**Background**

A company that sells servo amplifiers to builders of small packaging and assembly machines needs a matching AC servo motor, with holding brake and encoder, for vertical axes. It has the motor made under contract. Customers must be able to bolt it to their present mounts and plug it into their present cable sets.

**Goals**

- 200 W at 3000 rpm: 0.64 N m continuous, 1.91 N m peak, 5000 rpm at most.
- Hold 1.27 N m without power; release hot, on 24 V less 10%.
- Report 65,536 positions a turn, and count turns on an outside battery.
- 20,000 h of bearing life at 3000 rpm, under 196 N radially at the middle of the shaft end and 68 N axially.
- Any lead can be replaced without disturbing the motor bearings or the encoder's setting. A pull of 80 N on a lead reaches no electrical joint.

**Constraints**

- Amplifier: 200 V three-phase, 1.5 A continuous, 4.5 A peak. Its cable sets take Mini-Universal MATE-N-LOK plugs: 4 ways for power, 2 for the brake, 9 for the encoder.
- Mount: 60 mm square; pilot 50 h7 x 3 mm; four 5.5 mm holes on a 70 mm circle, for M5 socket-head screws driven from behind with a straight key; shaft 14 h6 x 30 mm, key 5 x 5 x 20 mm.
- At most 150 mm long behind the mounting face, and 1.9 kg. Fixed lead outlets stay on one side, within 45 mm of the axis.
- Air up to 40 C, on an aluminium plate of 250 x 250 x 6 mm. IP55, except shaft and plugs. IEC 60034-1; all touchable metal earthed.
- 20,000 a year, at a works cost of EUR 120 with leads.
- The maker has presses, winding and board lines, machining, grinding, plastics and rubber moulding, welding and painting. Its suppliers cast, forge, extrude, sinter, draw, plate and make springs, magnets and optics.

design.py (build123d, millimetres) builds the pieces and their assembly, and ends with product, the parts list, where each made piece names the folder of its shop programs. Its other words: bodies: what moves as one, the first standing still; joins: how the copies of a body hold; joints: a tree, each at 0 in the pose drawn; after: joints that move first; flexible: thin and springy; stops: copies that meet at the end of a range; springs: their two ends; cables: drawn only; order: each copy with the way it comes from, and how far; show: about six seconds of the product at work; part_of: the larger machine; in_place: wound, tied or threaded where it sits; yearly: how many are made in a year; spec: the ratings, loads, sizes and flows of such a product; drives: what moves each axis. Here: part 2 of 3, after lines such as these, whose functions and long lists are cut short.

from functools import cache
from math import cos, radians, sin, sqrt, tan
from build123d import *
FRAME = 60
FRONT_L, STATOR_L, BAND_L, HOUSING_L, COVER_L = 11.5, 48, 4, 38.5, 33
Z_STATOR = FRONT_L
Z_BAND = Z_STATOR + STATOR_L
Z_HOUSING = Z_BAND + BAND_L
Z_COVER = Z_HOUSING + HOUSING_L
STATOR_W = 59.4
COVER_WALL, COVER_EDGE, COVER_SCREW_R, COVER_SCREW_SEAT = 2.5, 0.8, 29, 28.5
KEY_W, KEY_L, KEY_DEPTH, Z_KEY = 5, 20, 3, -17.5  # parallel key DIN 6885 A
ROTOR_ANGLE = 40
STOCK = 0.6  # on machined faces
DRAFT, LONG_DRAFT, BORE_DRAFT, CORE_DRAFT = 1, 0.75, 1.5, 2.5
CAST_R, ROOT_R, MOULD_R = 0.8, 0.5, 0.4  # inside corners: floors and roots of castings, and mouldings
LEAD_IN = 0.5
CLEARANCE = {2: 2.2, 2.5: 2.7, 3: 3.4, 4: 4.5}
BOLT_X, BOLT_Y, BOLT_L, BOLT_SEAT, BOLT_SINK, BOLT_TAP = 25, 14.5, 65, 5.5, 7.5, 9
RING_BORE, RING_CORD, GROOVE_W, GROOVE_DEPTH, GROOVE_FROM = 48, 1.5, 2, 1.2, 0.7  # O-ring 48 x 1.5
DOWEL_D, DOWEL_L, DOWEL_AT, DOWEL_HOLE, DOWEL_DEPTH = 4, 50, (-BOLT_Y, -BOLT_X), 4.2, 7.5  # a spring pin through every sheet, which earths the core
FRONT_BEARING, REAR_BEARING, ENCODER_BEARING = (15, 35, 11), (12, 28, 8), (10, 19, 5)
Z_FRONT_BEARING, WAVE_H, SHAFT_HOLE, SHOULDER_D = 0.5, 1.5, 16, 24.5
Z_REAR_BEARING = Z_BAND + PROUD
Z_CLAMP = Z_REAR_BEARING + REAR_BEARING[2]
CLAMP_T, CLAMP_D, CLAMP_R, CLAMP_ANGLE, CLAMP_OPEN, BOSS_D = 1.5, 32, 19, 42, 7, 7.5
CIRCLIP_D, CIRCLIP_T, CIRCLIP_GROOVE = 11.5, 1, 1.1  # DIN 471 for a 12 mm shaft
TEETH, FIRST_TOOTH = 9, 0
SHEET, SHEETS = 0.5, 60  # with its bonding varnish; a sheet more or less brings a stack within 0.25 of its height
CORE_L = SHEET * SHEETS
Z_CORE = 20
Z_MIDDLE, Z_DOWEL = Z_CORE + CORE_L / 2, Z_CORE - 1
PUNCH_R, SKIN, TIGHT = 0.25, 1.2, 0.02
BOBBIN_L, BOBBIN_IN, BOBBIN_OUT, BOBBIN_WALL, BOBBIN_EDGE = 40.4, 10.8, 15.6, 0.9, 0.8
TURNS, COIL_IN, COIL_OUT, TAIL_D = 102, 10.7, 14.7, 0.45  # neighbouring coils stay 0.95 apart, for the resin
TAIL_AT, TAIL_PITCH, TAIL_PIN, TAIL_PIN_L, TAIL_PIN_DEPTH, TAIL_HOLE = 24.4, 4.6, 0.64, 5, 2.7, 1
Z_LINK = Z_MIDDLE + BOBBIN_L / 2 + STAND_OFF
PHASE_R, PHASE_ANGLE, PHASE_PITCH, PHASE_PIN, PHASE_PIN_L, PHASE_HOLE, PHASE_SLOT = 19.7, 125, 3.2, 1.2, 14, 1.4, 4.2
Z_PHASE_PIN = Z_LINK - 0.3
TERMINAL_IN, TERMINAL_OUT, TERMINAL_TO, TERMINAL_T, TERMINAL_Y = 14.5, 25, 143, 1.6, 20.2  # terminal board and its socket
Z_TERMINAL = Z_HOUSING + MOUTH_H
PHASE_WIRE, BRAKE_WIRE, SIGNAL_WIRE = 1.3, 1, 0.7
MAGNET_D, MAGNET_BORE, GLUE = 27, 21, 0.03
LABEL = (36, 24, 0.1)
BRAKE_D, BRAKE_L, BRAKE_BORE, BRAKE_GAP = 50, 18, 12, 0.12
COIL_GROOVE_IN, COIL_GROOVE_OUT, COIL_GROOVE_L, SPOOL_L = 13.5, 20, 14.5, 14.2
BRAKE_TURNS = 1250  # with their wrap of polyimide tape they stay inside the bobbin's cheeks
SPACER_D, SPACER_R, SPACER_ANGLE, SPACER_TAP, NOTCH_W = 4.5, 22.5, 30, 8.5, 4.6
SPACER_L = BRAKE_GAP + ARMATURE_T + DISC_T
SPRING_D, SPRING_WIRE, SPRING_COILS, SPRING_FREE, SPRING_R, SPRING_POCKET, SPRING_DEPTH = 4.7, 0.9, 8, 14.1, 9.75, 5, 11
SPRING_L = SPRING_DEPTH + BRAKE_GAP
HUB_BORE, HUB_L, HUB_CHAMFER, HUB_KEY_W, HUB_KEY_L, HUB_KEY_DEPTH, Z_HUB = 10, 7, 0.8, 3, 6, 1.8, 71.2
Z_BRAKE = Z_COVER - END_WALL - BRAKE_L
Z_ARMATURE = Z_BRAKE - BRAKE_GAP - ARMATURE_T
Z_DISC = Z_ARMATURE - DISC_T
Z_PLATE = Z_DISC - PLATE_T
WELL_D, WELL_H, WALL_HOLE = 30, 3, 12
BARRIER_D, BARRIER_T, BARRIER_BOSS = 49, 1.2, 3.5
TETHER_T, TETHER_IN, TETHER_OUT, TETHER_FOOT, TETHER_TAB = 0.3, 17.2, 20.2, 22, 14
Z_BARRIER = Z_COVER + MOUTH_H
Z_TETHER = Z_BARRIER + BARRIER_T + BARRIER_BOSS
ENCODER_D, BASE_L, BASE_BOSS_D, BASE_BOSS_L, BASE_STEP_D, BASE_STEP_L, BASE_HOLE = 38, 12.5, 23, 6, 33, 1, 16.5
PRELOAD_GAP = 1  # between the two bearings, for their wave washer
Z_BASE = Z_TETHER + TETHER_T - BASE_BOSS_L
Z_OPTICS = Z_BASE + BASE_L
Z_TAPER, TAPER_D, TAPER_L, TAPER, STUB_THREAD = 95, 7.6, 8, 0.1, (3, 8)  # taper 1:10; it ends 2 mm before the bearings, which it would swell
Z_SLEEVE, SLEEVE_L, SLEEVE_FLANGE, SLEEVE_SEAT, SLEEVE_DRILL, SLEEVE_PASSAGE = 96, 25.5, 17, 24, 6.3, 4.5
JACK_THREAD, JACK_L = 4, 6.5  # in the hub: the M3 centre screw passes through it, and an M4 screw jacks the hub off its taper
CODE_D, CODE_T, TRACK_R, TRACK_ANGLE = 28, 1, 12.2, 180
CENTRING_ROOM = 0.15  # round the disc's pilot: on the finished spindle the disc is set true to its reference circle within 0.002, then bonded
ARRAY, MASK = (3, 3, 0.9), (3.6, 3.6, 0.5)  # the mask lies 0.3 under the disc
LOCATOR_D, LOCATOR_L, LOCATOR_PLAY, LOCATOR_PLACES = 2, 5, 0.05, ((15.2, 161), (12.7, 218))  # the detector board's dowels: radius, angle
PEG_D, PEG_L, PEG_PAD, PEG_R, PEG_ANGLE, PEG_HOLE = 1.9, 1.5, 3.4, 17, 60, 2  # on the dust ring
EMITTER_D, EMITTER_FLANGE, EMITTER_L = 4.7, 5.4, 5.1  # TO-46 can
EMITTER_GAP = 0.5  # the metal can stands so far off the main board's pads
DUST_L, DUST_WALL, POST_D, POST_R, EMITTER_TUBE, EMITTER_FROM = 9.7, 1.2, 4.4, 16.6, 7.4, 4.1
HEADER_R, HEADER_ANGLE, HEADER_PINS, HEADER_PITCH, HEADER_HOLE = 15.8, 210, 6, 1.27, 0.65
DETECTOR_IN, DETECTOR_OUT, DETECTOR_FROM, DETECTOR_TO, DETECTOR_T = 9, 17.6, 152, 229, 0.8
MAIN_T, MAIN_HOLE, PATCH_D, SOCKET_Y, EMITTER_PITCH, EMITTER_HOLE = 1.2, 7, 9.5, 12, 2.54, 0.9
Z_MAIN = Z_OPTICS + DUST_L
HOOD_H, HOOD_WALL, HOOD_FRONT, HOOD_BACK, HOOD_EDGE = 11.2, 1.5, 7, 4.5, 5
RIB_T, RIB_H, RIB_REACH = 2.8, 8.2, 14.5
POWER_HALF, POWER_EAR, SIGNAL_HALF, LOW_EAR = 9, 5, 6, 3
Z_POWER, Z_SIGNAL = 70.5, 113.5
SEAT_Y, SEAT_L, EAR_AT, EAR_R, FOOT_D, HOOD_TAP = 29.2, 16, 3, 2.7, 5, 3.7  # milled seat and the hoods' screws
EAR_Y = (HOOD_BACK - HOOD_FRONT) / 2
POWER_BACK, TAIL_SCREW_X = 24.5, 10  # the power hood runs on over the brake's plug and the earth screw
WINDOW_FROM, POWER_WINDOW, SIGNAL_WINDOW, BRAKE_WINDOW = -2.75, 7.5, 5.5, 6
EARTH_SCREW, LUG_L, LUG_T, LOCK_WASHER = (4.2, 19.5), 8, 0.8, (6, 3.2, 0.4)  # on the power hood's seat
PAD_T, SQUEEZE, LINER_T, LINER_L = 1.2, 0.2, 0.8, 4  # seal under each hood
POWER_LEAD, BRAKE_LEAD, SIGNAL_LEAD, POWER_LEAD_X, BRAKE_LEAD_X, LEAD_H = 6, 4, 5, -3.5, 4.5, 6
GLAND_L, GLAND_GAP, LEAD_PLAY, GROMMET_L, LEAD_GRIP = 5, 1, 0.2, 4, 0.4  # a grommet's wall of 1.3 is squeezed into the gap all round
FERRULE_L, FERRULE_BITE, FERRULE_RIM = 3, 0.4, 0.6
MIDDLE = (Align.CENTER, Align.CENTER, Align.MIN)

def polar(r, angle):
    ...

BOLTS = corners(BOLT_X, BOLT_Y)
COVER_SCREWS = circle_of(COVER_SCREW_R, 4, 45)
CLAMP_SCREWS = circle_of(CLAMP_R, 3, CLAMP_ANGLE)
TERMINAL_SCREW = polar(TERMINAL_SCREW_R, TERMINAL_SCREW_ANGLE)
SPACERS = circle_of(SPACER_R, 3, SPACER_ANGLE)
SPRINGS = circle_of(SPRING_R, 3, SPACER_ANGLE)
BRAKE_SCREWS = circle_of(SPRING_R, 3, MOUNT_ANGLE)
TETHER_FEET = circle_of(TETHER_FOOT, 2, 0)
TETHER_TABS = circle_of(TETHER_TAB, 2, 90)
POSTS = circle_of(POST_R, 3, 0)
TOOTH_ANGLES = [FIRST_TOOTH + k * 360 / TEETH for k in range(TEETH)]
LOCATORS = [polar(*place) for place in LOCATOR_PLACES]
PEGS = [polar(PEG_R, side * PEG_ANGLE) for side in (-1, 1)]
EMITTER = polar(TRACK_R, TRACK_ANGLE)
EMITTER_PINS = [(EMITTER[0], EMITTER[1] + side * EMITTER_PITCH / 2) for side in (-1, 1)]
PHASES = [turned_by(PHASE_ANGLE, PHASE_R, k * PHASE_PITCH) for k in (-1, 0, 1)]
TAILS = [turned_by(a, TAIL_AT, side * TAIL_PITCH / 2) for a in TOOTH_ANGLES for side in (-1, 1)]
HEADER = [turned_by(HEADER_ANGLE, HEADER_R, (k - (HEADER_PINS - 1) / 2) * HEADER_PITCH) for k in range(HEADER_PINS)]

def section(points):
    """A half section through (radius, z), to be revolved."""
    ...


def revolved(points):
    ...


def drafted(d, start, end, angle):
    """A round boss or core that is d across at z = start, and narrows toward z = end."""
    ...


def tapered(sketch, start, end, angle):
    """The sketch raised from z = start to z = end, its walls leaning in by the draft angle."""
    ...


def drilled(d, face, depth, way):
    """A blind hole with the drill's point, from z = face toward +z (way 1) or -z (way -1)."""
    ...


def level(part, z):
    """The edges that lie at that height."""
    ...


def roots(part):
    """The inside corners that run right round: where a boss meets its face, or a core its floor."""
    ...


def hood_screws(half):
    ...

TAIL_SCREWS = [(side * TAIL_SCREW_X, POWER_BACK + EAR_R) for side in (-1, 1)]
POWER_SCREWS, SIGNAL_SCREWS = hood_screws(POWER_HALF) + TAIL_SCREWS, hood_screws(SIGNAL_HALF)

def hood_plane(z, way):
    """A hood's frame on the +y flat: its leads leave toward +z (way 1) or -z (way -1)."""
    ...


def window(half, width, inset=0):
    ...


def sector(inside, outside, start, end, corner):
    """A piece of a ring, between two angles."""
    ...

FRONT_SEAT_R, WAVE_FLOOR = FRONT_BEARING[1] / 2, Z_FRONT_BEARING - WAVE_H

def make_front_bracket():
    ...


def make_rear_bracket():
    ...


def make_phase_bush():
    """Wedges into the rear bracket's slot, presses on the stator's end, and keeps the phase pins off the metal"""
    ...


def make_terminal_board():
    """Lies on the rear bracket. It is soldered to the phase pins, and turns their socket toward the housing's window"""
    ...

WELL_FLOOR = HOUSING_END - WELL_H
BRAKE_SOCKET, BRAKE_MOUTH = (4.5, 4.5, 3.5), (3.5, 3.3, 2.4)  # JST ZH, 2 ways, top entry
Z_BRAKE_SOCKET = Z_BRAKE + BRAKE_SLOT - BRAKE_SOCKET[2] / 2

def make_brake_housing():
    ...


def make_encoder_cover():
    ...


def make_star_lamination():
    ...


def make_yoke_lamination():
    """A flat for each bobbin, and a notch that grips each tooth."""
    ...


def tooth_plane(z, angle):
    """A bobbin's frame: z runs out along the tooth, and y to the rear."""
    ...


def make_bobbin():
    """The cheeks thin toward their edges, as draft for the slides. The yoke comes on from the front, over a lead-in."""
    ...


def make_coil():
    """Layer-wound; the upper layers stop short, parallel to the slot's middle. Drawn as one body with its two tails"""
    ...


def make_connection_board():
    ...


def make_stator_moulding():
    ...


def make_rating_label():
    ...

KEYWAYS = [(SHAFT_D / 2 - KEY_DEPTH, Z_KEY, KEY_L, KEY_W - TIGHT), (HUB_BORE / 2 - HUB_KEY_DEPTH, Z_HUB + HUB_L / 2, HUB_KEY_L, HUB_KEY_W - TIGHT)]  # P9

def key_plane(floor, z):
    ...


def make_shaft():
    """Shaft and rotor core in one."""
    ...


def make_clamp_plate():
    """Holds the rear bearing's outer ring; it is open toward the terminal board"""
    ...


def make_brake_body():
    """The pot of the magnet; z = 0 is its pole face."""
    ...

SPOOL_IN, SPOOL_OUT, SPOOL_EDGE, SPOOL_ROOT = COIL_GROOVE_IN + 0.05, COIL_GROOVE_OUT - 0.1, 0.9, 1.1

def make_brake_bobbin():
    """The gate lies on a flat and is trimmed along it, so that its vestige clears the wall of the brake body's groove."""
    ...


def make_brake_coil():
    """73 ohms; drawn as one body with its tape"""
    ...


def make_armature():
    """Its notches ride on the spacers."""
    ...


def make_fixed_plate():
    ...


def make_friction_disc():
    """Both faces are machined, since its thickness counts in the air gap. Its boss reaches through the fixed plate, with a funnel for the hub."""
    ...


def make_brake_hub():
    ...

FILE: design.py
def tube(outside, bore, length):
    with BuildPart() as part:
        Cylinder(outside / 2, length, align=MIDDLE)
        Hole(bore / 2)
    return part.part


def make_brake_spacer():
    """Its length sets the air gap. Sets are graded in steps of 0.02, and one is picked for the measured disc and armature: the gap is 0.10 to 0.14."""
    return tube(SPACER_D, CLEARANCE[2.5], SPACER_L)


def make_brake_spring():
    return tube(SPRING_D, SPRING_D - 2 * SPRING_WIRE, SPRING_L)


# ================================================================ encoder
def make_heat_barrier():
    """Its cup sits in the housing's well; z = 0 lies on the spigot's end."""
    cup = WELL_D / 2 - 0.1
    with BuildPart() as part:
        revolve(section([(WALL_HOLE / 2 + 0.5, -WELL_H), (cup - 0.1, -WELL_H), (cup, 0), (BARRIER_D / 2, 0), (BARRIER_D / 2, BARRIER_T), (cup - BARRIER_T, BARRIER_T),
                         (cup - BARRIER_T - 0.1, BARRIER_T - WELL_H), (WALL_HOLE / 2 + 0.5, BARRIER_T - WELL_H)]), Axis.Z)
        fillet(roots(part), MOULD_R)
        with Locations(*TETHER_FEET):
            add(drafted(4.9, BARRIER_T, BARRIER_T + BARRIER_BOSS, DRAFT))
            Hole(CLEARANCE[2.5] / 2)
    return part.part


def make_tether():
    """A flat gimbal: stiff against turning, soft along the shaft."""
    with BuildPart() as part:
        with BuildSketch() as leaf:
            Circle(TETHER_OUT)
            Circle(TETHER_IN, mode=Mode.SUBTRACT)
            with PolarLocations(TETHER_FOOT - 1, 2):
                SlotCenterToCenter(2, 5)
            with PolarLocations(TETHER_TAB + 1.75, 2, 90):
                SlotCenterToCenter(3.5, 4.6)
            fillet([v for v in leaf.vertices() if abs(v.Y) > 1 and min(abs(Vector(v).length - r) for r in (TETHER_IN, TETHER_OUT)) < 0.01], 0.3)
        extrude(amount=TETHER_T)
        with Locations(*TETHER_FEET):
            Hole(CLEARANCE[2.5] / 2)
        with Locations(*TETHER_TABS):
            Hole(CLEARANCE[2] / 2)
    return part.part


BASE_SEAT_R, BASE_FLOOR = (ENCODER_BEARING[1] + GLUE) / 2, 2 * ENCODER_BEARING[2] + PRELOAD_GAP  # the bearings are bonded in
BASE_BORE = [(BASE_SEAT_R + LEAD_IN, 0), (BASE_SEAT_R, LEAD_IN), (BASE_SEAT_R, BASE_FLOOR), (BASE_HOLE / 2, BASE_FLOOR), (BASE_HOLE / 2, BASE_L)]
BASE_FRONT = [(BASE_BOSS_D / 2 - LEAD_IN, 0), (BASE_BOSS_D / 2, LEAD_IN), (BASE_BOSS_D / 2, BASE_BOSS_L), (BASE_STEP_D / 2, BASE_BOSS_L),
              (BASE_STEP_D / 2, BASE_BOSS_L + BASE_STEP_L), (ENCODER_D / 2 + 1, BASE_BOSS_L + BASE_STEP_L)]


@cache
def cast_encoder_base():
    top = BASE_L + STOCK
    with BuildSketch() as relief:  # under the header's pins
        with PolarLocations(HEADER_R, 1, HEADER_ANGLE):
            SlotCenterToCenter(HEADER_PINS * HEADER_PITCH - 1, 2.6, rotation=90)
    with BuildPart() as part:
        add(drafted(ENCODER_D, top, BASE_BOSS_L + BASE_STEP_L - STOCK, 2 * DRAFT))
        add(drafted(BASE_STEP_D + 2 * STOCK, top, BASE_BOSS_L - STOCK, 2 * DRAFT))
        add(drafted(BASE_BOSS_D + 2 * STOCK, BASE_BOSS_L - STOCK, -STOCK, CORE_DRAFT))
        add(drafted(2 * (BASE_SEAT_R - 0.3), -STOCK, BASE_FLOOR - STOCK, CORE_DRAFT), mode=Mode.SUBTRACT)
        add(drafted(BASE_HOLE - 2 * STOCK, BASE_FLOOR - STOCK, top, CORE_DRAFT), mode=Mode.SUBTRACT)
        fillet(roots(part), ROOT_R)
        add(tapered(relief.sketch, top, BASE_L - 2, CORE_DRAFT), mode=Mode.SUBTRACT)
        fillet(level(part, BASE_L - 2), ROOT_R)
    return part.part


def make_encoder_base():
    with BuildPart() as part:
        add(cast_encoder_base())
        revolve(section(BASE_BORE[::-1] + BASE_FRONT + [(BASE_FRONT[-1][0], BASE_L)]), Axis.Z, mode=Mode.INTERSECT)
        with Locations(*POSTS, *TETHER_TABS):
            Hole(2 / 2)
        with Locations(*LOCATORS):
            Hole(LOCATOR_D / 2)
        with Locations(*PEGS):
            add(drilled(PEG_HOLE, BASE_L, PEG_L + 0.5, -1), mode=Mode.SUBTRACT)
    return part.part


SLEEVE_R = (ENCODER_BEARING[0] - GLUE) / 2  # the bearings are bonded on
SLEEVE_SHOULDER = Z_BASE + BASE_FLOOR - Z_SLEEVE
SLEEVE_MOUTH = (TAPER_D - TAPER * (Z_SLEEVE - Z_TAPER)) / 2
SLEEVE_FRONT = [(SLEEVE_R - 0.3, 0), (SLEEVE_R, LEAD_IN), (SLEEVE_R, SLEEVE_SHOULDER), (6.25, SLEEVE_SHOULDER), (6.25, SLEEVE_SEAT - 1),
                (SLEEVE_FLANGE / 2, SLEEVE_SEAT - 1), (SLEEVE_FLANGE / 2, SLEEVE_SEAT)]
SLEEVE_PILOT = ENCODER_BEARING[0] / 2 - CENTRING_ROOM
SLEEVE_BACK = [(SLEEVE_PILOT - 0.3, SLEEVE_L), (SLEEVE_PILOT, SLEEVE_L - 0.3), (SLEEVE_PILOT, SLEEVE_SEAT), (SLEEVE_FLANGE / 2, SLEEVE_SEAT)]
SLEEVE_SOCKET = TAPER_L + 0.5
SLEEVE_BORE = [(SLEEVE_MOUTH, 0), (SLEEVE_MOUTH - TAPER * TAPER_L / 2, TAPER_L), (SLEEVE_DRILL / 2, TAPER_L), (SLEEVE_DRILL / 2, SLEEVE_SOCKET),
               (SLEEVE_PASSAGE / 2, SLEEVE_SOCKET), (SLEEVE_PASSAGE / 2, SLEEVE_L - JACK_L), (JACK_THREAD / 2, SLEEVE_L - JACK_L)]


def make_encoder_hub():
    with BuildPart() as part:
        revolve(section(SLEEVE_FRONT + SLEEVE_BACK[::-1] + [(JACK_THREAD / 2, SLEEVE_L)] + SLEEVE_BORE[::-1]), Axis.Z)
    return part.part


def make_dust_ring():
    """Closes the disc in, carries the main board on three posts, and holds the emitter over the track. Two pegs locate it on the base."""
    with BuildSketch() as web:
        with PolarLocations((TRACK_R + ENCODER_D / 2) / 2 + 0.6, 1, TRACK_ANGLE):
            Rectangle(ENCODER_D / 2 - TRACK_R - 2, DUST_WALL)
    with BuildPart() as part:
        add(drafted(ENCODER_D, DUST_L, 0, 0.6))
        add(drafted(ENCODER_D - 2 * DUST_WALL + 0.2, 0, DUST_L, 0.6), mode=Mode.SUBTRACT)
        with Locations(*POSTS):
            add(drafted(POST_D, DUST_L, 0, 0.6))
            add(drafted(CLEARANCE[2] + 0.2, 0, DUST_L, 0.6), mode=Mode.SUBTRACT)
        with Locations(*PEGS):
            add(drafted(PEG_PAD, DUST_L, 0, 0.6))
            add(revolved([(0, 0), (PEG_D / 2, 0), (PEG_D / 2, 0.3 - PEG_L), (PEG_D / 2 - 0.3, -PEG_L), (0, -PEG_L)]))
        add(tapered(web.sketch, DUST_L, EMITTER_FROM, 0.6))
        with Locations(EMITTER):
            add(drafted(EMITTER_TUBE, DUST_L, EMITTER_FROM, 0.6))
        fillet(part.edges().filter_by(GeomType.BSPLINE), MOULD_R)
        with Locations(EMITTER):
            add(drafted(EMITTER_D + 0.2, DUST_L, EMITTER_FROM, 0.6), mode=Mode.SUBTRACT)
            add(drafted(EMITTER_FLANGE + 0.2, DUST_L, DUST_L - EMITTER_GAP - 1, 0), mode=Mode.SUBTRACT)
    return part.part


def make_detector_board():
    with BuildPart() as part:
        extrude(sector(DETECTOR_IN, DETECTOR_OUT, DETECTOR_FROM, DETECTOR_TO, 0.5), DETECTOR_T)
        with Locations(*LOCATORS):
            Hole((LOCATOR_D + LOCATOR_PLAY) / 2)
        with Locations(*HEADER):
            Hole(HEADER_HOLE / 2)
    return part.part


def make_main_board():
    with BuildPart() as part:
        Cylinder(ENCODER_D / 2, MAIN_T, align=MIDDLE)
        Hole(MAIN_HOLE / 2)
        with Locations(*POSTS):
            Hole(CLEARANCE[2] / 2)
        with Locations(*HEADER):
            Hole(HEADER_HOLE / 2)
        with Locations(*EMITTER_PINS):
            Hole(EMITTER_HOLE / 2)
    return part.part


def make_dust_patch():
    """Shuts the hole over the centre screw, so that no brake dust reaches the disc."""
    with BuildPart() as part:
        Cylinder(PATCH_D / 2, LABEL[2], align=MIDDLE)
    return part.part


# ================================================================ lead outlets
HOOD_FLOOR = PAD_T - SQUEEZE
RIB_YS = (HOOD_BACK - RIB_T / 2, RIB_T / 2 - HOOD_FRONT)
POWER_LEADS, SIGNAL_LEADS = [(-POWER_LEAD_X, POWER_LEAD), (-BRAKE_LEAD_X, BRAKE_LEAD)], [(0, SIGNAL_LEAD)]


def hood_plan(half, front, back):
    with BuildSketch() as plan:
        with Locations((0, back)):
            Rectangle(2 * half, front + back, align=(Align.CENTER, Align.MAX))
    return plan.sketch


def lead_plane(x, y):
    """Across a lead, facing the way that it leaves the hood."""
    return Plane((x, y, LEAD_H), x_dir=(1, 0, 0), z_dir=(0, -1, 0))


def hood_room(half, back):
    """The hollow of a hood, open below."""
    with BuildPart() as part:
        add(tapered(hood_plan(half - HOOD_WALL, HOOD_FRONT - HOOD_WALL, back - HOOD_WALL), HOOD_FLOOR, HOOD_H - HOOD_WALL, 0.6))
        fillet(part.faces().sort_by(Axis.Z)[-1].edges().filter_by(Axis.Y), HOOD_EDGE - HOOD_WALL)
        fillet([e for end in (0, -1) for e in part.faces().sort_by(Axis.Y)[end].edges().sort_by(Axis.Z)[1:]], MOULD_R)
    return part.part


def gland(d):
    """A lead's way through the front wall, and the grommet's bore outside it."""
    hole, bore = (d + LEAD_PLAY) / 2, d / 2 + GLAND_GAP
    return revolved([(0, -HOOD_WALL - MOULD_R), (hole, -HOOD_WALL - MOULD_R), (hole, 0), (bore - 0.05, 0), (bore, GLAND_L - 0.7), (bore + 0.25, GLAND_L), (0, GLAND_L)])


def hood(half, back, ear_height, rib_ys, leads, tail_screws=()):
    """z = 0 is the seat, and the leads leave toward -y. Its wall presses the seal all round, and feet set the squeeze.
    Ribs guard the screws."""
    with BuildPart() as part:
        add(tapered(hood_plan(half, HOOD_FRONT + GLAND_L, back), HOOD_FLOOR, HOOD_H, DRAFT))
        fillet(part.faces().sort_by(Axis.Z)[-1].edges().filter_by(Axis.Y), HOOD_EDGE)
        with BuildSketch(Plane.XY.offset(HOOD_FLOOR)):
            with Locations((0, EAR_Y)):
                RectangleRounded(2 * (half + EAR_AT + EAR_R), HOOD_FRONT + HOOD_BACK - 2 * RIB_T + 1, 1)
        extrude(amount=ear_height - HOOD_FLOOR, taper=DRAFT)
        if tail_screws:
            with BuildSketch(Plane.XY.offset(HOOD_FLOOR)):
                with Locations((0, back + EAR_R / 2)):
                    RectangleRounded(2 * (TAIL_SCREW_X + EAR_R), 3 * EAR_R, EAR_R - 0.2)
            extrude(amount=LOW_EAR - HOOD_FLOOR, taper=DRAFT)
        for y in rib_ys:
            with BuildPart() as rib:
                with BuildSketch(Plane.XY.offset(HOOD_FLOOR)):
                    with Locations((0, y)):
                        Rectangle(2 * RIB_REACH, RIB_T)
                extrude(amount=RIB_H - HOOD_FLOOR, taper=DRAFT)
                fillet(rib.faces().sort_by(Axis.Z)[-1].edges(), 0.7)
        add(hood_room(half, back), mode=Mode.SUBTRACT)
        for x, d in leads:
            with Locations(lead_plane(x, -HOOD_FRONT)):
                add(gland(d), mode=Mode.SUBTRACT)
        with Locations(*hood_screws(half), *tail_screws):
            Cylinder(FOOT_D / 2, HOOD_FLOOR, align=MIDDLE)
            Hole(CLEARANCE[2.5] / 2)
    return part.part


def make_power_hood():
    return hood(POWER_HALF, POWER_BACK, POWER_EAR, RIB_YS, POWER_LEADS, TAIL_SCREWS)


def make_signal_hood():
    return hood(SIGNAL_HALF, HOOD_BACK, LOW_EAR, RIB_YS[:1], SIGNAL_LEADS)


def lead_seal(half, back, width):
    """A pad under the hood's wall, and a liner in the window"""
    with BuildPart() as part:
        with BuildSketch() as pad:
            add(hood_plan(half, HOOD_FRONT, back))
            fillet(pad.vertices(), 0.5)
        extrude(amount=PAD_T)
        extrude(window(half, width), -LINER_L, taper=DRAFT)
        with BuildSketch(Plane.XY.offset(PAD_T)):
            add(window(half, width, LINER_T))
        extrude(amount=-PAD_T - LINER_L, taper=DRAFT, mode=Mode.SUBTRACT)
    return part.part


def make_power_seal():
    """It leaves the brake's window and the earth screw free."""
    with BuildPart() as part:
        add(lead_seal(POWER_HALF, POWER_BACK, POWER_WINDOW))
        with BuildSketch() as opening:
            add(hood_plan(POWER_HALF - HOOD_WALL, -WINDOW_FROM - POWER_WINDOW - HOOD_WALL, POWER_BACK - HOOD_WALL))
            fillet(opening.vertices(), 1.5)
        extrude(amount=PAD_T, mode=Mode.SUBTRACT)
    return part.part


def make_signal_seal():
    return lead_seal(SIGNAL_HALF, HOOD_BACK, SIGNAL_WINDOW)


# ================================================================ bought parts
def shank(size, length, top=0):
    tip = 0.12 * size
    return [(0, -length), (size / 2 - tip, -length), (size / 2, tip - length), (size / 2, top)]


def cap_screw(size, length):
    head, key = {2.5: (4.5, 2), 3: (5.5, 2.5), 4: (7, 3)}[size]
    with BuildPart() as part:
        revolve(section(shank(size, length) + [(head / 2, 0), (head / 2, 0.9 * size), (head / 2 - 0.09 * size, size), (0, size)]), Axis.Z)
        with BuildSketch(Plane.XY.offset(size)):
            RegularPolygon(key / 2, 6, major_radius=False)
        extrude(amount=-0.55 * size, mode=Mode.SUBTRACT)
    return part.part


def pan_screw(size, length):
    head, height = {2: (4, 1.6), 2.5: (5, 2.1), 3: (5.6, 2.4)}[size]
    with BuildPart() as part:
        revolve(section(shank(size, length) + [(head / 2, 0), (head / 2, height), (0, height)]), Axis.Z)
        fillet(part.edges().sort_by(Axis.Z)[-1], 0.54 * height)
        with BuildSketch(Plane.XY.offset(height)):
            Rectangle(0.5 * head, 0.12 * head)
            Rectangle(0.12 * head, 0.5 * head)
        extrude(amount=-0.6 * height, mode=Mode.SUBTRACT)
    return part.part


def countersunk_screw(size, length):
    head = 2.24 * size
    with BuildPart() as part:
        revolve(section(shank(size, length, (size - head) / 2) + [(head / 2, 0), (0, 0)]), Axis.Z)
        with BuildSketch():
            RegularPolygon(size / 3, 6, major_radius=False)
        extrude(amount=-0.44 * size, mode=Mode.SUBTRACT)
    return part.part


def bearing_rings(bore, outside, width):
    """The inner ring with its raceway; the outer ring with shields and row of balls as one body"""
    race, ball = bore + 0.32 * (outside - bore), 0.27 * (outside - bore)
    row = (race + 0.8 * ball) / 2
    with BuildPart() as inner:
        add(tube(race, bore, width))
        with Locations((0, 0, width / 2)):
            Torus(row, ball / 2 + 0.02, mode=Mode.SUBTRACT)
    with BuildPart() as outer:
        add(tube(outside, race + 0.5, width))
        chamfer(outer.edges().filter_by(GeomType.CIRCLE).group_by(SortBy.RADIUS)[-1], 0.3)
        with Locations((0, 0, width / 2)):
            Torus(row, ball / 2)
    return inner.part, outer.part


def wave_washer(seat, width, strip, room):
    """Three waves; drawn only 0.2 higher than their room"""
    rise = room + 0.2 - strip
    with BuildPart() as wave:
        for angle in range(0, 121, 10):
            z = -0.1 + strip / 2 + rise * (1 - cos(radians(3 * angle))) / 2
            with BuildSketch(Plane((*polar((seat - width) / 2 - 0.2, angle), z), x_dir=(*polar(1, angle), 0), z_dir=(*polar(1, angle + 90), 0))):
                Rectangle(width, strip)
        loft(ruled=True)
    with BuildPart() as part:
        with PolarLocations(0, 3):
            add(wave.part)
    return part.part


def make_o_ring():
    with BuildPart() as part:
        Torus((RING_BORE + RING_CORD) / 2, RING_CORD / 2)
    return part.part


def make_circlip():
    with BuildPart() as part:
        with BuildSketch():
            with Locations((-0.35, 0)):
                Circle(CIRCLIP_D / 2 + 1.35)
            with Locations((CIRCLIP_D / 2 + 1, 0)):
                RectangleRounded(3.6, 7, 1.2)
            Circle(CIRCLIP_D / 2, mode=Mode.SUBTRACT)
            Rectangle(CIRCLIP_D, 1, align=(Align.MIN, Align.CENTER), mode=Mode.SUBTRACT)
            with GridLocations(0, 4, 1, 2):
                with Locations((CIRCLIP_D / 2 + 1.2, 0)):
                    Circle(0.85, mode=Mode.SUBTRACT)
        extrude(amount=CIRCLIP_T)
    return part.part


def parallel_key(length, width):
    with BuildPart() as part:
        with BuildSketch():
            SlotOverall(length, width)
        extrude(amount=width)
    return part.part


def pin(d, length):
    with BuildPart() as part:
        Cylinder(d / 2, length, align=MIDDLE)
        chamfer(part.edges().filter_by(GeomType.CIRCLE), 0.15 * d)
    return part.part


def make_dowel():
    """A slotted spring pin, as fitted; it is 4.4 across when free."""
    with BuildPart() as part:
        add(pin(DOWEL_D, DOWEL_L))
        Hole(DOWEL_D / 2 - 0.8)
        Box(DOWEL_D, 0.3, DOWEL_L, align=(Align.MIN, Align.CENTER, Align.MIN), mode=Mode.SUBTRACT)
    return part.part


def block(size):
    with BuildPart() as part:
        Box(*size, align=MIDDLE)
    return part.part


def grommet(d):
    """For a lead of that diameter, drawn free."""
    return tube(d + 2 * GLAND_GAP + SQUEEZE, d - LEAD_GRIP, GROMMET_L)


def ferrule(d):
    """For a lead of that diameter, drawn as crimped."""
    return tube(d + 2 * FERRULE_RIM, d - 2 * FERRULE_BITE, FERRULE_L)


def make_earth_lug():
    with BuildPart() as part:
        with BuildSketch():
            Circle(2.75)
            Rectangle(LUG_L - 1, 2, align=(Align.MIN, Align.CENTER))
            Circle(1.6, mode=Mode.SUBTRACT)
        extrude(amount=LUG_T)
        with BuildSketch(Plane.YZ.offset(LUG_L)):
            with Locations((0, 1.3)):
                Circle(1.25)
        extrude(amount=-4)
    return part.part


def make_emitter():
    """A point-source LED in a can, whose lens gives a parallel beam; z = 0 is the back of its flange."""
    with BuildPart() as part:
        Cylinder(EMITTER_D / 2, EMITTER_L, align=MIDDLE)
        fillet(part.edges().sort_by(Axis.Z)[-1], 1.4)
        Cylinder(EMITTER_FLANGE / 2, 1, align=MIDDLE)
        with BuildSketch():
            with GridLocations(0, EMITTER_PITCH, 1, 2):
                Circle(0.3)
        extrude(amount=-EMITTER_GAP - MAIN_T - 0.8)
    return part.part


def make_header():
    """Stacking header between the boards; z = 0 lies on the detector board."""
    with BuildPart() as part:
        Box(2.1, HEADER_PINS * HEADER_PITCH, DUST_L - DETECTOR_T, align=MIDDLE)
        with BuildSketch(Plane.XY.offset(-DETECTOR_T - 0.5)):
            with GridLocations(0, HEADER_PITCH, 1, HEADER_PINS):
                Circle(0.23)
        extrude(amount=DUST_L + MAIN_T + 1.3)
    return part.part


SOCKET, SOCKET_MOUTH, SOCKET_GRIP = (9, 4.25, 2.9), (7.4, 3, 2), (8, 2, 2.7)  # JST SH, 7 ways, side entry
BATTERY_SOCKET, BATTERY_MOUTH = (4, 4.25, 2.9), (2.4, 3, 2)  # JST SH, 2 ways, side entry; empty but for service
PHASE_SOCKET, PHASE_MOUTH, PHASE_GRIP = (12, 7, 2), (9, 5, 1.3), (9.6, 2, 1.8)  # Molex Pico-Lock 2.0, 4 ways, side entry
BRAKE_GRIP, BRAKE_PITCH = (4.5, 1.2, 3.4), 1.5
BRAKE_SOCKET_Y = COIL_GROOVE_OUT + 0.3 + BRAKE_SOCKET[1] / 2


def socket(size, mouth):
    """Stands on z = 0, and opens toward +y."""
    with BuildPart() as part:
        Box(*size, align=MIDDLE)
        with Locations((0, size[1] / 2, size[2] / 2)):
            Box(*mouth, align=(Align.CENTER, Align.MAX, Align.CENTER), mode=Mode.SUBTRACT)
    return part.part


def make_brake_socket():
    """The coil's ends are soldered to its two pins."""
    with BuildPart() as part:
        add(socket(BRAKE_SOCKET, BRAKE_MOUTH))
        with BuildSketch(Plane.XZ.offset(BRAKE_SOCKET_Y - SPOOL_OUT + TIGHT)):
            with Locations(*[(side * BRAKE_PITCH / 2, BRAKE_SOCKET[2] / 2) for side in (-1, 1)]):
                Circle(0.25)
        extrude(amount=-1)
    return part.part


def crimp_plug(mouth, grip):
    """y = 0 is the socket's face. One edge of the nose is cut off, as a key."""
    with BuildPart() as part:
        Box(mouth[0] + 2 * TIGHT, *mouth[1:], align=(Align.CENTER, Align.MAX, Align.CENTER))
        chamfer(part.edges().filter_by(Axis.Y).group_by(Axis.Z)[-1].sort_by(Axis.X)[-1], 0.4)
        Box(*grip, align=(Align.CENTER, Align.MIN, Align.CENTER))
    return part.part


PLUG_L, PLUG_PITCH, PLUG_RIM = 23.7, 4.2, 1.4  # Mini-Universal MATE-N-LOK


def lead_plug(across, high):
    """Lies on z = 0; the lead enters at x = 0. One silo is square, as a key."""
    width, height = across * PLUG_PITCH + PLUG_RIM, high * PLUG_PITCH + PLUG_RIM
    nose = Plane((PLUG_L, 0, height / 2), x_dir=(0, 1, 0), z_dir=(-1, 0, 0))
    with BuildPart() as part:
        Box(PLUG_L - 9, width, height, align=(Align.MIN, Align.CENTER, Align.MIN))
        with BuildSketch(nose):
            with GridLocations(PLUG_PITCH, PLUG_PITCH, across, high):
                Circle(1.8)
            with Locations(((across - 1) * PLUG_PITCH / 2, (high - 1) * PLUG_PITCH / 2)):
                Rectangle(3.7, 3.7)
            with GridLocations(PLUG_PITCH, PLUG_PITCH, across, high):
                Circle(1.2, mode=Mode.SUBTRACT)
        extrude(amount=9)
        with BuildSketch(Plane.XZ):
            Polygon((9, height), (11, height), (11, height + 0.8), (21, height + 0.8), (19, height + 1.9), (4, height + 1.9), (4, height + 0.8), (9, height + 0.8), align=None)
        extrude(amount=1.7, both=True)
    return part.part


# ================================================================ places
MOTOR = Location((0, 0, FRAME / 2), (0, 90, 0))  # the motor lies on a flat, its shaft toward -x
OVER = Rot(180, 0, 0)


def at(z, spot=(0, 0), turn=0):
    return MOTOR * Pos(*spot, z) * Rot(0, 0, turn)


def on_rotor(z):
    return at(z, turn=ROTOR_ANGLE)


def on_tooth(angle):
    return MOTOR * tooth_plane(Z_MIDDLE, angle).location


def on_lead(hood_place, x, y):
    return hood_place * lead_plane(x, y).location


POWER_HOOD, SIGNAL_HOOD = MOTOR * hood_plane(Z_POWER, -1).location, MOTOR * hood_plane(Z_SIGNAL, 1).location
FERRULE_Y = HOOD_WALL - HOOD_FRONT + FERRULE_L
Z_PHASE_PLUG = Z_TERMINAL + TERMINAL_T + PHASE_SOCKET[2] / 2
POWER_PLUG, BRAKE_PLUG, SIGNAL_PLUG = (132, 56, 0), (128, 46, 0), (58, 38, 0)  # lying behind the motor

if __name__ == "__main__":
    star, yoke, bobbin, coil = make_star_lamination(), make_yoke_lamination(), make_bobbin(), make_coil()
    front_inner, front_outer = bearing_rings(*FRONT_BEARING)
    rear_inner, rear_outer = bearing_rings(*REAR_BEARING)
    small_inner, small_outer = bearing_rings(*ENCODER_BEARING)
    spring, spacer, o_ring = make_brake_spring(), make_brake_spacer(), make_o_ring()
    bolt, cover_screw, clamp_screw = cap_screw(4, BOLT_L), pan_screw(3, 35), pan_screw(3, 8)
    plate_screw, brake_screw, small_screw, board_screw = cap_screw(2.5, 16), countersunk_screw(3, 10), pan_screw(2, 6), pan_screw(2, 16)

    short_screw, long_screw, tether_screw = pan_screw(2.5, 6), pan_screw(2.5, 8), pan_screw(2.5, 10)
    tail_pin, phase_pin, locator = block((TAIL_PIN, TAIL_PIN, TAIL_PIN_L)), pin(PHASE_PIN, PHASE_PIN_L), pin(LOCATOR_D, LOCATOR_L)
    seats = (Z_BASE, Z_BASE + ENCODER_BEARING[2] + PRELOAD_GAP)
    assembly = Compound(children=[
        at(0) * make_front_bracket(),  # Front bracket-1
        at(Z_STATOR) * make_stator_moulding(),  # Stator moulding-1
        at(Z_BAND) * make_rear_bracket(),  # Rear bracket-1
        at(Z_BAND) * make_phase_bush(),  # Phase bush-1
        at(Z_HOUSING) * make_brake_housing(),  # Brake housing-1
        at(Z_COVER) * make_encoder_cover(),  # Encoder cover-1
        *[at(BOLT_SEAT, p) * OVER * bolt for p in BOLTS],  # Through bolt
        *[at(Z_COVER + COVER_SCREW_SEAT, p) * cover_screw for p in COVER_SCREWS],  # Cover screw
        at(Z_DOWEL, DOWEL_AT) * make_dowel(),  # Dowel-1
        at(Z_STATOR + GROOVE_DEPTH / 2) * o_ring,  # O-ring-1
        at(Z_BAND - GROOVE_DEPTH / 2) * o_ring,  # O-ring-2
        *[at(face + GROOVE_FROM + GROOVE_W / 2) * o_ring for face in (Z_HOUSING, Z_COVER)],  # O-ring
        *[at(Z_CORE + k * SHEET) * star for k in range(SHEETS)],  # Star lamination
        *[at(Z_CORE + k * SHEET) * yoke for k in range(SHEETS)],  # Yoke lamination
        *[on_tooth(a) * bobbin for a in TOOTH_ANGLES],  # Bobbin
        *[on_tooth(a) * coil for a in TOOTH_ANGLES],  # Stator coil
        *[at(Z_MIDDLE + BOBBIN_L / 2 - TAIL_PIN_DEPTH, p, TOOTH_ANGLES[k // 2]) * tail_pin for k, p in enumerate(TAILS)],  # Coil pin
        at(Z_LINK) * make_connection_board(),  # Connection board-1
        *[at(Z_PHASE_PIN, p) * phase_pin for p in PHASES],  # Phase pin
        at(Z_TERMINAL) * make_terminal_board(),  # Terminal board-1
        at(Z_TERMINAL + TERMINAL_T, TERMINAL_SCREW) * small_screw,  # Terminal screw-1
        at(Z_TERMINAL + TERMINAL_T, (0, TERMINAL_Y)) * socket(PHASE_SOCKET, PHASE_MOUTH),  # Phase socket-1
        at(Z_PHASE_PLUG, (0, TERMINAL_Y + PHASE_SOCKET[1] / 2)) * crimp_plug(PHASE_MOUTH, PHASE_GRIP),  # Phase plug-1
        Location((Z_STATOR + STATOR_L / 2, STATOR_W / 2, FRAME / 2), (-90, 0, 0)) * make_rating_label(),  # Rating label-1
        on_rotor(0) * make_shaft(),  # Shaft-1
        on_rotor(Z_CORE) * tube(MAGNET_D, MAGNET_BORE, CORE_L),  # Ring magnet-1
        on_rotor(0) * key_plane(*KEYWAYS[0][:2]).location * parallel_key(KEY_L, KEY_W),  # Shaft key-1
        on_rotor(0) * key_plane(*KEYWAYS[1][:2]).location * parallel_key(HUB_KEY_L, HUB_KEY_W),  # Hub key-1
        at(Z_FRONT_BEARING) * front_inner,  # Front bearing inner-1
        at(Z_FRONT_BEARING) * front_outer,  # Front bearing outer-1
        at(WAVE_FLOOR) * wave_washer(FRONT_BEARING[1], 3.2, 0.4, WAVE_H),  # Wave washer-1
        at(Z_REAR_BEARING) * rear_inner,  # Rear bearing inner-1
        at(Z_REAR_BEARING) * rear_outer,  # Rear bearing outer-1
        on_rotor(Z_CLAMP) * make_circlip(),  # Circlip-1
        at(Z_CLAMP) * make_clamp_plate(),  # Clamp plate-1
        *[at(Z_CLAMP + CLAMP_T, p) * clamp_screw for p in CLAMP_SCREWS],  # Clamp screw
        POWER_HOOD * Location(EARTH_SCREW, -90) * make_earth_lug(),  # Earth lug-1
        POWER_HOOD * Pos(*EARTH_SCREW, LUG_T) * tube(*LOCK_WASHER),  # Earth washer-1
        POWER_HOOD * Pos(*EARTH_SCREW, LUG_T + LOCK_WASHER[2]) * pan_screw(3, 5),  # Earth screw-1
        on_rotor(Z_HUB) * make_brake_hub(),  # Brake hub-1
        on_rotor(Z_DISC) * make_friction_disc(),  # Friction disc-1
        at(Z_BRAKE) * make_brake_body(),  # Brake body-1
        at(Z_BRAKE + COIL_GROOVE_L - SPOOL_L) * make_brake_bobbin(),  # Brake bobbin-1
        at(Z_BRAKE + COIL_GROOVE_L - SPOOL_L) * make_brake_coil(),  # Brake coil-1
        at(Z_BRAKE_SOCKET - BRAKE_SOCKET[2] / 2, (0, BRAKE_SOCKET_Y)) * make_brake_socket(),  # Coil socket-1
        at(Z_BRAKE_SOCKET, (0, BRAKE_SOCKET_Y + BRAKE_SOCKET[1] / 2)) * crimp_plug(BRAKE_MOUTH, BRAKE_GRIP),  # Coil plug-1
        *[at(Z_BRAKE - BRAKE_GAP, p) * spring for p in SPRINGS],  # Brake spring
        at(Z_ARMATURE) * make_armature(),  # Armature-1
        *[at(Z_DISC, p) * spacer for p in SPACERS],  # Brake spacer
        at(Z_PLATE) * make_fixed_plate(),  # Fixed plate-1
        *[at(Z_PLATE, p) * OVER * plate_screw for p in SPACERS],  # Plate screw
        *[at(Z_HOUSING + WELL_FLOOR - 0.04, p) * brake_screw for p in BRAKE_SCREWS],  # Brake screw
        at(Z_BARRIER) * make_heat_barrier(),  # Heat barrier-1
        at(Z_TETHER) * make_tether(),  # Tether-1
        *[at(Z_TETHER + TETHER_T, p) * tether_screw for p in TETHER_FEET],  # Tether screw
        *[at(Z_TETHER, p) * OVER * small_screw for p in TETHER_TABS],  # Tab screw
        at(Z_BASE) * make_encoder_base(),  # Encoder base-1
        *[at(z) * small_inner for z in seats],  # Encoder bearing inner
        *[at(z) * small_outer for z in seats],  # Encoder bearing outer
        at(Z_BASE + ENCODER_BEARING[2]) * wave_washer(ENCODER_BEARING[1], 1.2, 0.2, PRELOAD_GAP),  # Encoder wave washer-1
        on_rotor(Z_SLEEVE) * make_encoder_hub(),  # Encoder hub-1
        on_rotor(Z_SLEEVE + SLEEVE_SEAT) * tube(CODE_D, ENCODER_BEARING[0], CODE_T),  # Code disc-1
        on_rotor(Z_SLEEVE + SLEEVE_L) * cap_screw(3, 25),  # Hub screw-1
        at(Z_OPTICS) * make_detector_board(),  # Detector board-1
        *[at(Z_OPTICS + DETECTOR_T + 0.3 - LOCATOR_L, p) * locator for p in LOCATORS],  # Detector dowel
        at(Z_OPTICS + DETECTOR_T, EMITTER) * block(ARRAY),  # Photo array-1
        at(Z_OPTICS + DETECTOR_T + ARRAY[2], EMITTER) * block(MASK),  # Slit mask-1
        at(Z_OPTICS + DETECTOR_T, polar(HEADER_R, HEADER_ANGLE), HEADER_ANGLE) * make_header(),  # Board header-1
        at(Z_OPTICS) * make_dust_ring(),  # Dust ring-1
        at(Z_MAIN - EMITTER_GAP, EMITTER) * OVER * make_emitter(),  # Emitter-1
        at(Z_MAIN) * make_main_board(),  # Main board-1
        *[at(Z_MAIN + MAIN_T, p) * board_screw for p in POSTS],  # Board screw
        at(Z_MAIN + MAIN_T) * make_dust_patch(),  # Dust patch-1
        at(Z_MAIN + MAIN_T, (0, SOCKET_Y)) * socket(SOCKET, SOCKET_MOUTH),  # Board socket-1
        at(Z_MAIN + MAIN_T, (0, -SOCKET_Y), 180) * socket(BATTERY_SOCKET, BATTERY_MOUTH),  # Battery socket-1
        at(Z_MAIN + MAIN_T + SOCKET[2] / 2, (0, SOCKET_Y + SOCKET[1] / 2)) * crimp_plug(SOCKET_MOUTH, SOCKET_GRIP),  # Board plug-1
        POWER_HOOD * make_power_seal(),  # Power seal-1
        POWER_HOOD * make_power_hood(),  # Power hood-1
        *[POWER_HOOD * Pos(*p, POWER_EAR) * long_screw for p in hood_screws(POWER_HALF)],  # Power hood screw
        *[POWER_HOOD * Pos(*p, LOW_EAR) * short_screw for p in TAIL_SCREWS],  # Hood tail screw
        on_lead(POWER_HOOD, -POWER_LEAD_X, FERRULE_Y) * ferrule(POWER_LEAD),  # Power ferrule-1
        on_lead(POWER_HOOD, -BRAKE_LEAD_X, FERRULE_Y) * ferrule(BRAKE_LEAD),  # Brake ferrule-1
        on_lead(SIGNAL_HOOD, 0, FERRULE_Y) * ferrule(SIGNAL_LEAD),  # Signal ferrule-1
        on_lead(POWER_HOOD, -POWER_LEAD_X, -HOOD_FRONT) * grommet(POWER_LEAD),  # Power grommet-1
        on_lead(POWER_HOOD, -BRAKE_LEAD_X, -HOOD_FRONT) * grommet(BRAKE_LEAD),  # Brake grommet-1
        on_lead(SIGNAL_HOOD, 0, -HOOD_FRONT) * grommet(SIGNAL_LEAD),  # Signal grommet-1
        SIGNAL_HOOD * make_signal_seal(),  # Signal seal-1
        SIGNAL_HOOD * make_signal_hood(),  # Signal hood-1
        *[SIGNAL_HOOD * Pos(*p, LOW_EAR) * short_screw for p in SIGNAL_SCREWS],  # Signal hood screw
        Pos(POWER_PLUG) * lead_plug(2, 2),  # Power plug-1
        Pos(BRAKE_PLUG) * lead_plug(1, 2),  # Brake plug-1
        Pos(SIGNAL_PLUG) * Rot(0, 0, 180) * lead_plug(3, 3),  # Signal plug-1
    ])


# ================================================================ wiring
AXES = {"+y": (0, 1, 0), "-y": (0, -1, 0), "+z": (0, 0, 1), "-z": (0, 0, -1)}
LEAD_Y = SEAT_Y + LEAD_H
Z_POWER_JACKET, Z_SIGNAL_JACKET = Z_POWER + FERRULE_Y, Z_SIGNAL - FERRULE_Y  # the jackets' inner ends
Z_CORES, CORE_AT = Z_POWER_JACKET - 1, 1.1  # where the cores lie straight in a jacket, and how far from its middle


def way_point(x, y, z, heading):
    """A point of a wire in the motor's own frame, with its heading."""
    hx, hy, hz = AXES.get(heading, heading)
    return ["frame", [z, y, FRAME / 2 - x], [hz, hy, -hx]]


def cable(d, finish, *points):
    return {"d": d, "finish": finish, "through": [way_point(*p) for p in points]}


def phase_wire(x, angle, colour):
    """From its contact at x up through the window, and round to its place in the jacket."""
    bend, (dx, dy) = 4, polar(CORE_AT, angle)
    shift = POWER_LEAD_X + dx - x
    return cable(PHASE_WIRE, colour, (x, TERMINAL_Y + PHASE_SOCKET[1] / 2 + PHASE_GRIP[1], Z_PHASE_PLUG, "+y"),
                 (x + shift / 3, LEAD_Y + dy - bend, Z_CORES + bend, (shift / 8, 1, 0)), (x + shift, LEAD_Y + dy, Z_CORES, "-z"))


def earth_wire():
    x = POWER_LEAD_X - CORE_AT
    return cable(PHASE_WIRE, "green plastic", (-EARTH_SCREW[0], SEAT_Y + 1.3, Z_POWER + EARTH_SCREW[1] - LUG_L, "-z"),
                 (x - 0.4, LEAD_Y, Z_POWER + 1, "-z"), (x, LEAD_Y, Z_CORES, "-z"))


def brake_wire(x):
    bend = 5
    return cable(BRAKE_WIRE, "yellow plastic", (x, BRAKE_SOCKET_Y + BRAKE_SOCKET[1] / 2 + BRAKE_GRIP[1], Z_BRAKE_SOCKET, "+y"), (x, LEAD_Y - bend, Z_BRAKE_SOCKET, "+y"),
                 (x + 0.5, LEAD_Y, Z_BRAKE_SOCKET - bend, (0.25, 0, -1)), (BRAKE_LEAD_X + 0.8 * x, LEAD_Y, Z_POWER, "-z"), (BRAKE_LEAD_X + 0.8 * x, LEAD_Y, Z_CORES, "-z"))


def signal_wire(way, colour):
    x, top, y, bend = way - 3, Z_MAIN + MAIN_T + SOCKET[2] / 2, 22.3, 2.8
    return cable(SIGNAL_WIRE, colour, (x, SOCKET_Y + SOCKET[1] / 2 + 2, top, "+y"), (x, y - bend, top, "+y"), (x, y, top - bend, "-z"),
                 (0.8 * x, y, Z_SIGNAL + bend, "-z"), (0.8 * x, y + bend, Z_SIGNAL, "+y"), (0.55 * x, LEAD_Y + FERRULE_Y, Z_SIGNAL, "+y"), (0.55 * x, LEAD_Y, Z_SIGNAL_JACKET, "+z"))


def flying_lead(d, x, start, turn, plug, plug_height):
    """A jacket from its hood at z = start, round a half circle at z = turn, and back along the floor into its plug."""
    way, floor = (1, "+z", "-z") if turn > start else (-1, "-z", "+z"), FRAME / 2 - d / 2
    across = Vector(floor - x, plug[1] - LEAD_Y, 0)
    return cable(d, "black rubber", (x, LEAD_Y, start, way[1]), (x, LEAD_Y, turn, way[1]),
                 (x + across.X / 2, LEAD_Y + across.Y / 2, turn + way[0] * across.length / 2, tuple(across.normalized())),
                 (floor, plug[1], turn, way[2]), (floor, plug[1], plug[0] + way[0] * 30, way[2]), (FRAME / 2 - plug_height / 2, plug[1], plug[0], way[2]))


# ================================================================ product
def made(folder, material, finish, **more):
    return {"folder": folder, "material": material, "finish": finish, **more}


def copies(name, count):
    return [f"{name}-{k + 1}" for k in range(count)]


def heading(x, y, z):
    return [z, y, -x]


FROM_FRONT, FROM_REAR, FROM_SIDE, FROM_INSIDE = [-1, 0, 0], [1, 0, 0], [0, 1, 0], [0, -1, 0]
FROM_KEY = heading(*polar(1, ROTOR_ANGLE), 0)


def put(names, side=None, travel=None):
    step = {"put": [names] if isinstance(names, str) else names}
    return {**step, "from": side, "travel": travel} if side else step


def group(name, *steps):
    return {"group": name, "steps": list(steps)}


def stack(name):
    first, *rest = copies(name, SHEETS)
    return [put(first), *[put(sheet, FROM_REAR, 5) for sheet in rest]]


def on_axis(z, spot=(0, 0)):
    return list(at(z, spot).position)


COIL_PINS, PHASE_PINS = copies("Coil pin", 2 * TEETH), copies("Phase pin", 3)
STARS, YOKES = copies("Star lamination", SHEETS), copies("Yoke lamination", SHEETS)
LEADS = {"Power": POWER_LEAD, "Brake": BRAKE_LEAD, "Signal": SIGNAL_LEAD}
BLACK = "black paint"

product = {
    "name": "AC servo motor, 200 W, with brake and encoder",
    "yearly": 20000,
    "pieces": {  # All screws but the earth screw come coated with thread-locker. All bearings are sealed and greased.
        "Front bracket": made("front_bracket", "aluminium A380", BLACK),
        "Rear bracket": made("rear_bracket", "aluminium A380", BLACK),
        "Brake housing": made("brake_housing", "aluminium A380", BLACK),
        "Encoder cover": made("encoder_cover", "aluminium A380", BLACK),
        "Stator moulding": made("stator_moulding", "bakelite", "black plastic"),
        "Star lamination": made("star_lamination", "electrical steel M400-50A", "steel"),
        "Yoke lamination": made("yoke_lamination", "electrical steel M400-50A", "steel"),
        "Bobbin": made("bobbin", "PBT-GF30 V0", "white plastic"),
        "Stator coil": {"bought": f"enamelled copper wire 0.4 mm, grade 2, winding of {TURNS} turns, 1.5 A", "material": "copper", "finish": "copper", "grams": 10},
        "Coil pin": {"bought": f"terminal pin, square {TAIL_PIN} x {TAIL_PIN_L}, tinned brass", "material": "brass C260", "finish": "steel", "grams": 0.02},
        "Phase pin": {"bought": f"terminal pin {PHASE_PIN} x {PHASE_PIN_L}, tinned brass", "material": "brass C260", "finish": "steel", "grams": 0.13},
        "Terminal board": made("terminal_board", "FR4", "green plastic"),
        "Terminal screw": {"bought": "ISO7045 M2x6"},
        "Phase socket": {"bought": "Molex Pico-Lock 2.0 connector 205338, 4 ways, 250 V 6.5 A", "finish": "black plastic", "grams": 0.3},
        "Phase plug": {"bought": "Molex Pico-Lock 2.0 crimp plug, keyed and latching, 4 ways, 250 V 6.5 A", "finish": "black plastic", "grams": 0.2},
        "Connection board": made("connection_board", "FR4", "green plastic"),
        "Phase bush": made("phase_bush", "silicone", "white rubber"),  # post-cured, with no carbon black: it is all that insulates the phase pins from the bracket
        "Rating label": made("rating_label", "PET", "silver plastic"),
        "Shaft": made("shaft", "steel C45", "steel"),
        "Ring magnet": {"bought": f"NdFeB ring magnet {MAGNET_D} x {MAGNET_BORE} x {CORE_L:g}, N40SH, Br 1.26 T, 8 poles, resin coated", "finish": "dark grey paint", "grams": 51},
        "Shaft key": {"bought": "parallel key DIN 6885 A 5 x 5 x 20", "material": "steel C45", "finish": "steel", "grams": 3.7},
        "Hub key": {"bought": "parallel key DIN 6885 A 3 x 3 x 6", "material": "steel C45", "finish": "steel", "grams": 0.4},
        "Front bearing inner": {"bought": "BEARING 6202"},
        "Front bearing outer": {"bought": "BEARING 6202"},
        "Rear bearing inner": {"bought": "BEARING 6001"},
        "Rear bearing outer": {"bought": "BEARING 6001"},
        "Wave washer": {"bought": "wave spring washer for a 35 mm bearing seat, 0.4 thick, 2.6 free, 60 N at 1.5", "material": "spring steel", "finish": "blackened steel", "grams": 1, "flexible": True},
        "Circlip": {"bought": "circlip DIN 471 12 x 1", "material": "spring steel", "finish": "blackened steel", "grams": 0.5, "flexible": True},
        "Clamp plate": made("clamp_plate", "steel C45", "zinc steel"),
        "Clamp screw": {"bought": "ISO7045 M3x8"},
        "Earth screw": {"bought": "ISO7045 M3x5"},
        "Earth washer": {"bought": "serrated lock washer DIN 6798 A 3.2", "material": "spring steel", "finish": "zinc steel", "grams": 0.06},  # drawn flat
        "Earth lug": {"bought": "ring terminal M3, 0.5 mm2, for the earth wire", "material": "copper", "finish": "steel", "grams": 0.4},
        "Through bolt": {"bought": f"ISO4762 M4x{BOLT_L}"},
        "Cover screw": {"bought": "ISO7045 M3x35"},
        "Dowel": {"bought": f"slotted spring pin ISO 8752 {DOWEL_D} x {DOWEL_L}, zinc plated", "material": "spring steel", "finish": "zinc steel", "grams": 3},
        "O-ring": {"bought": f"ORING {RING_BORE}x{RING_CORD}", "material": "rubber NBR"},  # fitted with silicone grease: the cover then comes off with 40 N
        "Brake hub": made("brake_hub", "sintered steel", "steel"),
        "Friction disc": made("friction_disc", "bakelite", "#5a4632 plastic"),  # resin-bonded holding-brake lining, static friction 0.45 and 0.3 at least
        "Brake body": made("brake_body", "sintered steel", "blackened steel"),  # soft-magnetic iron powder
        "Brake bobbin": made("brake_bobbin", "PBT-GF30 V0", "white plastic"),
        "Brake coil": {"bought": f"enamelled copper wire 0.2 mm, grade 1, winding of {BRAKE_TURNS} turns, taped, 24 V 7.9 W", "material": "copper", "finish": "copper", "grams": 37},
        # Brake and encoder run at about 90 C under rated load, so their sockets and plugs are of a 105 C grade.
        "Coil socket": {"bought": "connector of the JST ZH pattern, 2 ways, 50 V 1 A, rated 105 C", "finish": "white plastic", "grams": 0.1},
        "Coil plug": {"bought": "crimp plug of the JST ZH pattern, keyed, 2 ways, 50 V 1 A, rated 105 C", "finish": "white plastic", "grams": 0.1},
        "Brake spring": made("brake_spring", "spring steel", "blackened steel"),
        "Armature": made("armature", "steel DC01", "zinc steel"),
        "Brake spacer": made("brake_spacer", "free-cutting steel 11SMnPb30", "zinc steel"),
        "Fixed plate": made("fixed_plate", "steel DC01", "zinc steel"),
        "Plate screw": {"bought": "ISO4762 M2.5x16"},
        "Brake screw": {"bought": "ISO10642 M3x10"},
        "Heat barrier": made("heat_barrier", "PPS-GF40", "#8a6d3b plastic"),
        "Tether": made("tether", "stainless spring steel 301", "stainless steel", flexible=True),
        "Tether screw": {"bought": "ISO7045 M2.5x10"},
        "Tab screw": {"bought": "ISO7045 M2x6"},
        "Encoder base": made("encoder_base", "aluminium A380", "aluminium"),
        "Encoder bearing inner": {"bought": "BEARING 6800"},
        "Encoder bearing outer": {"bought": "BEARING 6800"},
        "Encoder wave washer": {"bought": "wave spring washer for a 19 mm bearing seat, 0.2 thick, 1.6 free, 12 N at 1", "material": "spring steel", "finish": "blackened steel",
                                "grams": 0.1, "flexible": True},
        "Encoder hub": made("encoder_hub", "free-cutting steel 11SMnPb30", "blackened steel"),
        "Code disc": {"bought": "chrome-on-glass code disc 28 x 10 x 1, 512 lines and a coarse code, with a reference circle", "material": "glass", "finish": "clear", "grams": 1.3},
        "Hub screw": {"bought": "ISO4762 M3x25"},
        "Detector board": made("detector_board", "FR4", "green plastic"),
        "Detector dowel": {"bought": f"ISO2338 {LOCATOR_D}x{LOCATOR_L}"},
        "Photo array": {"bought": "photodiode array with built-in amplifiers, made to suit the disc, clear DFN 3 x 3, 3.3 V 10 mA", "finish": "clear", "grams": 0.02},
        "Slit mask": {"bought": "chrome-on-glass slit mask 3.6 x 3.6 x 0.5, made to suit the disc", "material": "glass", "finish": "clear", "grams": 0.02},
        "Board header": {"bought": "board-to-board connector, stacking pin header, 6 ways, 1.27 mm pitch, 1 A", "finish": "black plastic", "grams": 0.3},
        "Dust ring": made("dust_ring", "PBT-GF30 V0", "black plastic"),
        "Emitter": {"bought": "infrared emitter for encoders, 850 nm, TO-46 with collimating lens, 20 mA", "finish": "clear", "grams": 0.3},
        "Main board": made("main_board", "FR4", "green plastic"),
        "Dust patch": made("dust_patch", "PET", "silver plastic"),
        "Board screw": {"bought": "ISO7045 M2x16"},
        "Board socket": {"bought": "connector of the JST SH pattern, 7 ways, 1 A, rated 105 C", "finish": "white plastic", "grams": 0.2},
        "Battery socket": {"bought": "connector of the JST SH pattern, 2 ways, 1 A, rated 105 C", "finish": "white plastic", "grams": 0.1},
        "Board plug": {"bought": "crimp plug of the JST SH pattern, 7 ways, 1 A, rated 105 C", "finish": "white plastic", "grams": 0.1},
        "Power seal": made("power_seal", "rubber NBR", "black rubber"),
        "Power hood": made("power_hood", "PBT-GF30 V0", "black plastic"),
        "Power hood screw": {"bought": "ISO7045 M2.5x8", "finish": "blackened steel"},
        "Hood tail screw": {"bought": "ISO7045 M2.5x6", "finish": "blackened steel"},
        **{f"{name} ferrule": {"bought": f"strain relief crimp ferrule for a {d} mm cable", "material": "brass C260", "finish": "brass", "grams": d / 12} for name, d in LEADS.items()},
        **{f"{name} grommet": {"bought": f"sleeve grommet for a {d} mm cable", "material": "rubber NBR", "finish": "black rubber", "grams": d / 40} for name, d in LEADS.items()},
        "Signal seal": made("signal_seal", "rubber NBR", "black rubber"),
        "Signal hood": made("signal_hood", "PBT-GF30 V0", "black plastic"),
        "Signal hood screw": {"bought": "ISO7045 M2.5x6", "finish": "blackened steel"},
        "Power plug": {"bought": "Mini-Universal MATE-N-LOK plug, 4 ways, 600 V 9 A", "finish": "white plastic", "grams": 2.5},
        "Brake plug": {"bought": "Mini-Universal MATE-N-LOK plug, 2 ways, 600 V 9 A", "finish": "white plastic", "grams": 1.4},
        "Signal plug": {"bought": "Mini-Universal MATE-N-LOK plug, 9 ways, 600 V 9 A", "finish": "white plastic", "grams": 4.5},
    },
    "bodies": {
        "frame": [],
        # The friction disc also floats along its spline, by half the air gap
        "rotor": ["Shaft-1", "Ring magnet-1", "Shaft key-1", "Hub key-1", "Front bearing inner-1", "Rear bearing inner-1", "Circlip-1", "Brake hub-1",
                  "Friction disc-1", "Encoder hub-1", "Code disc-1", "Hub screw-1", *copies("Encoder bearing inner", 2)],
        "armature": ["Armature-1"],
    },
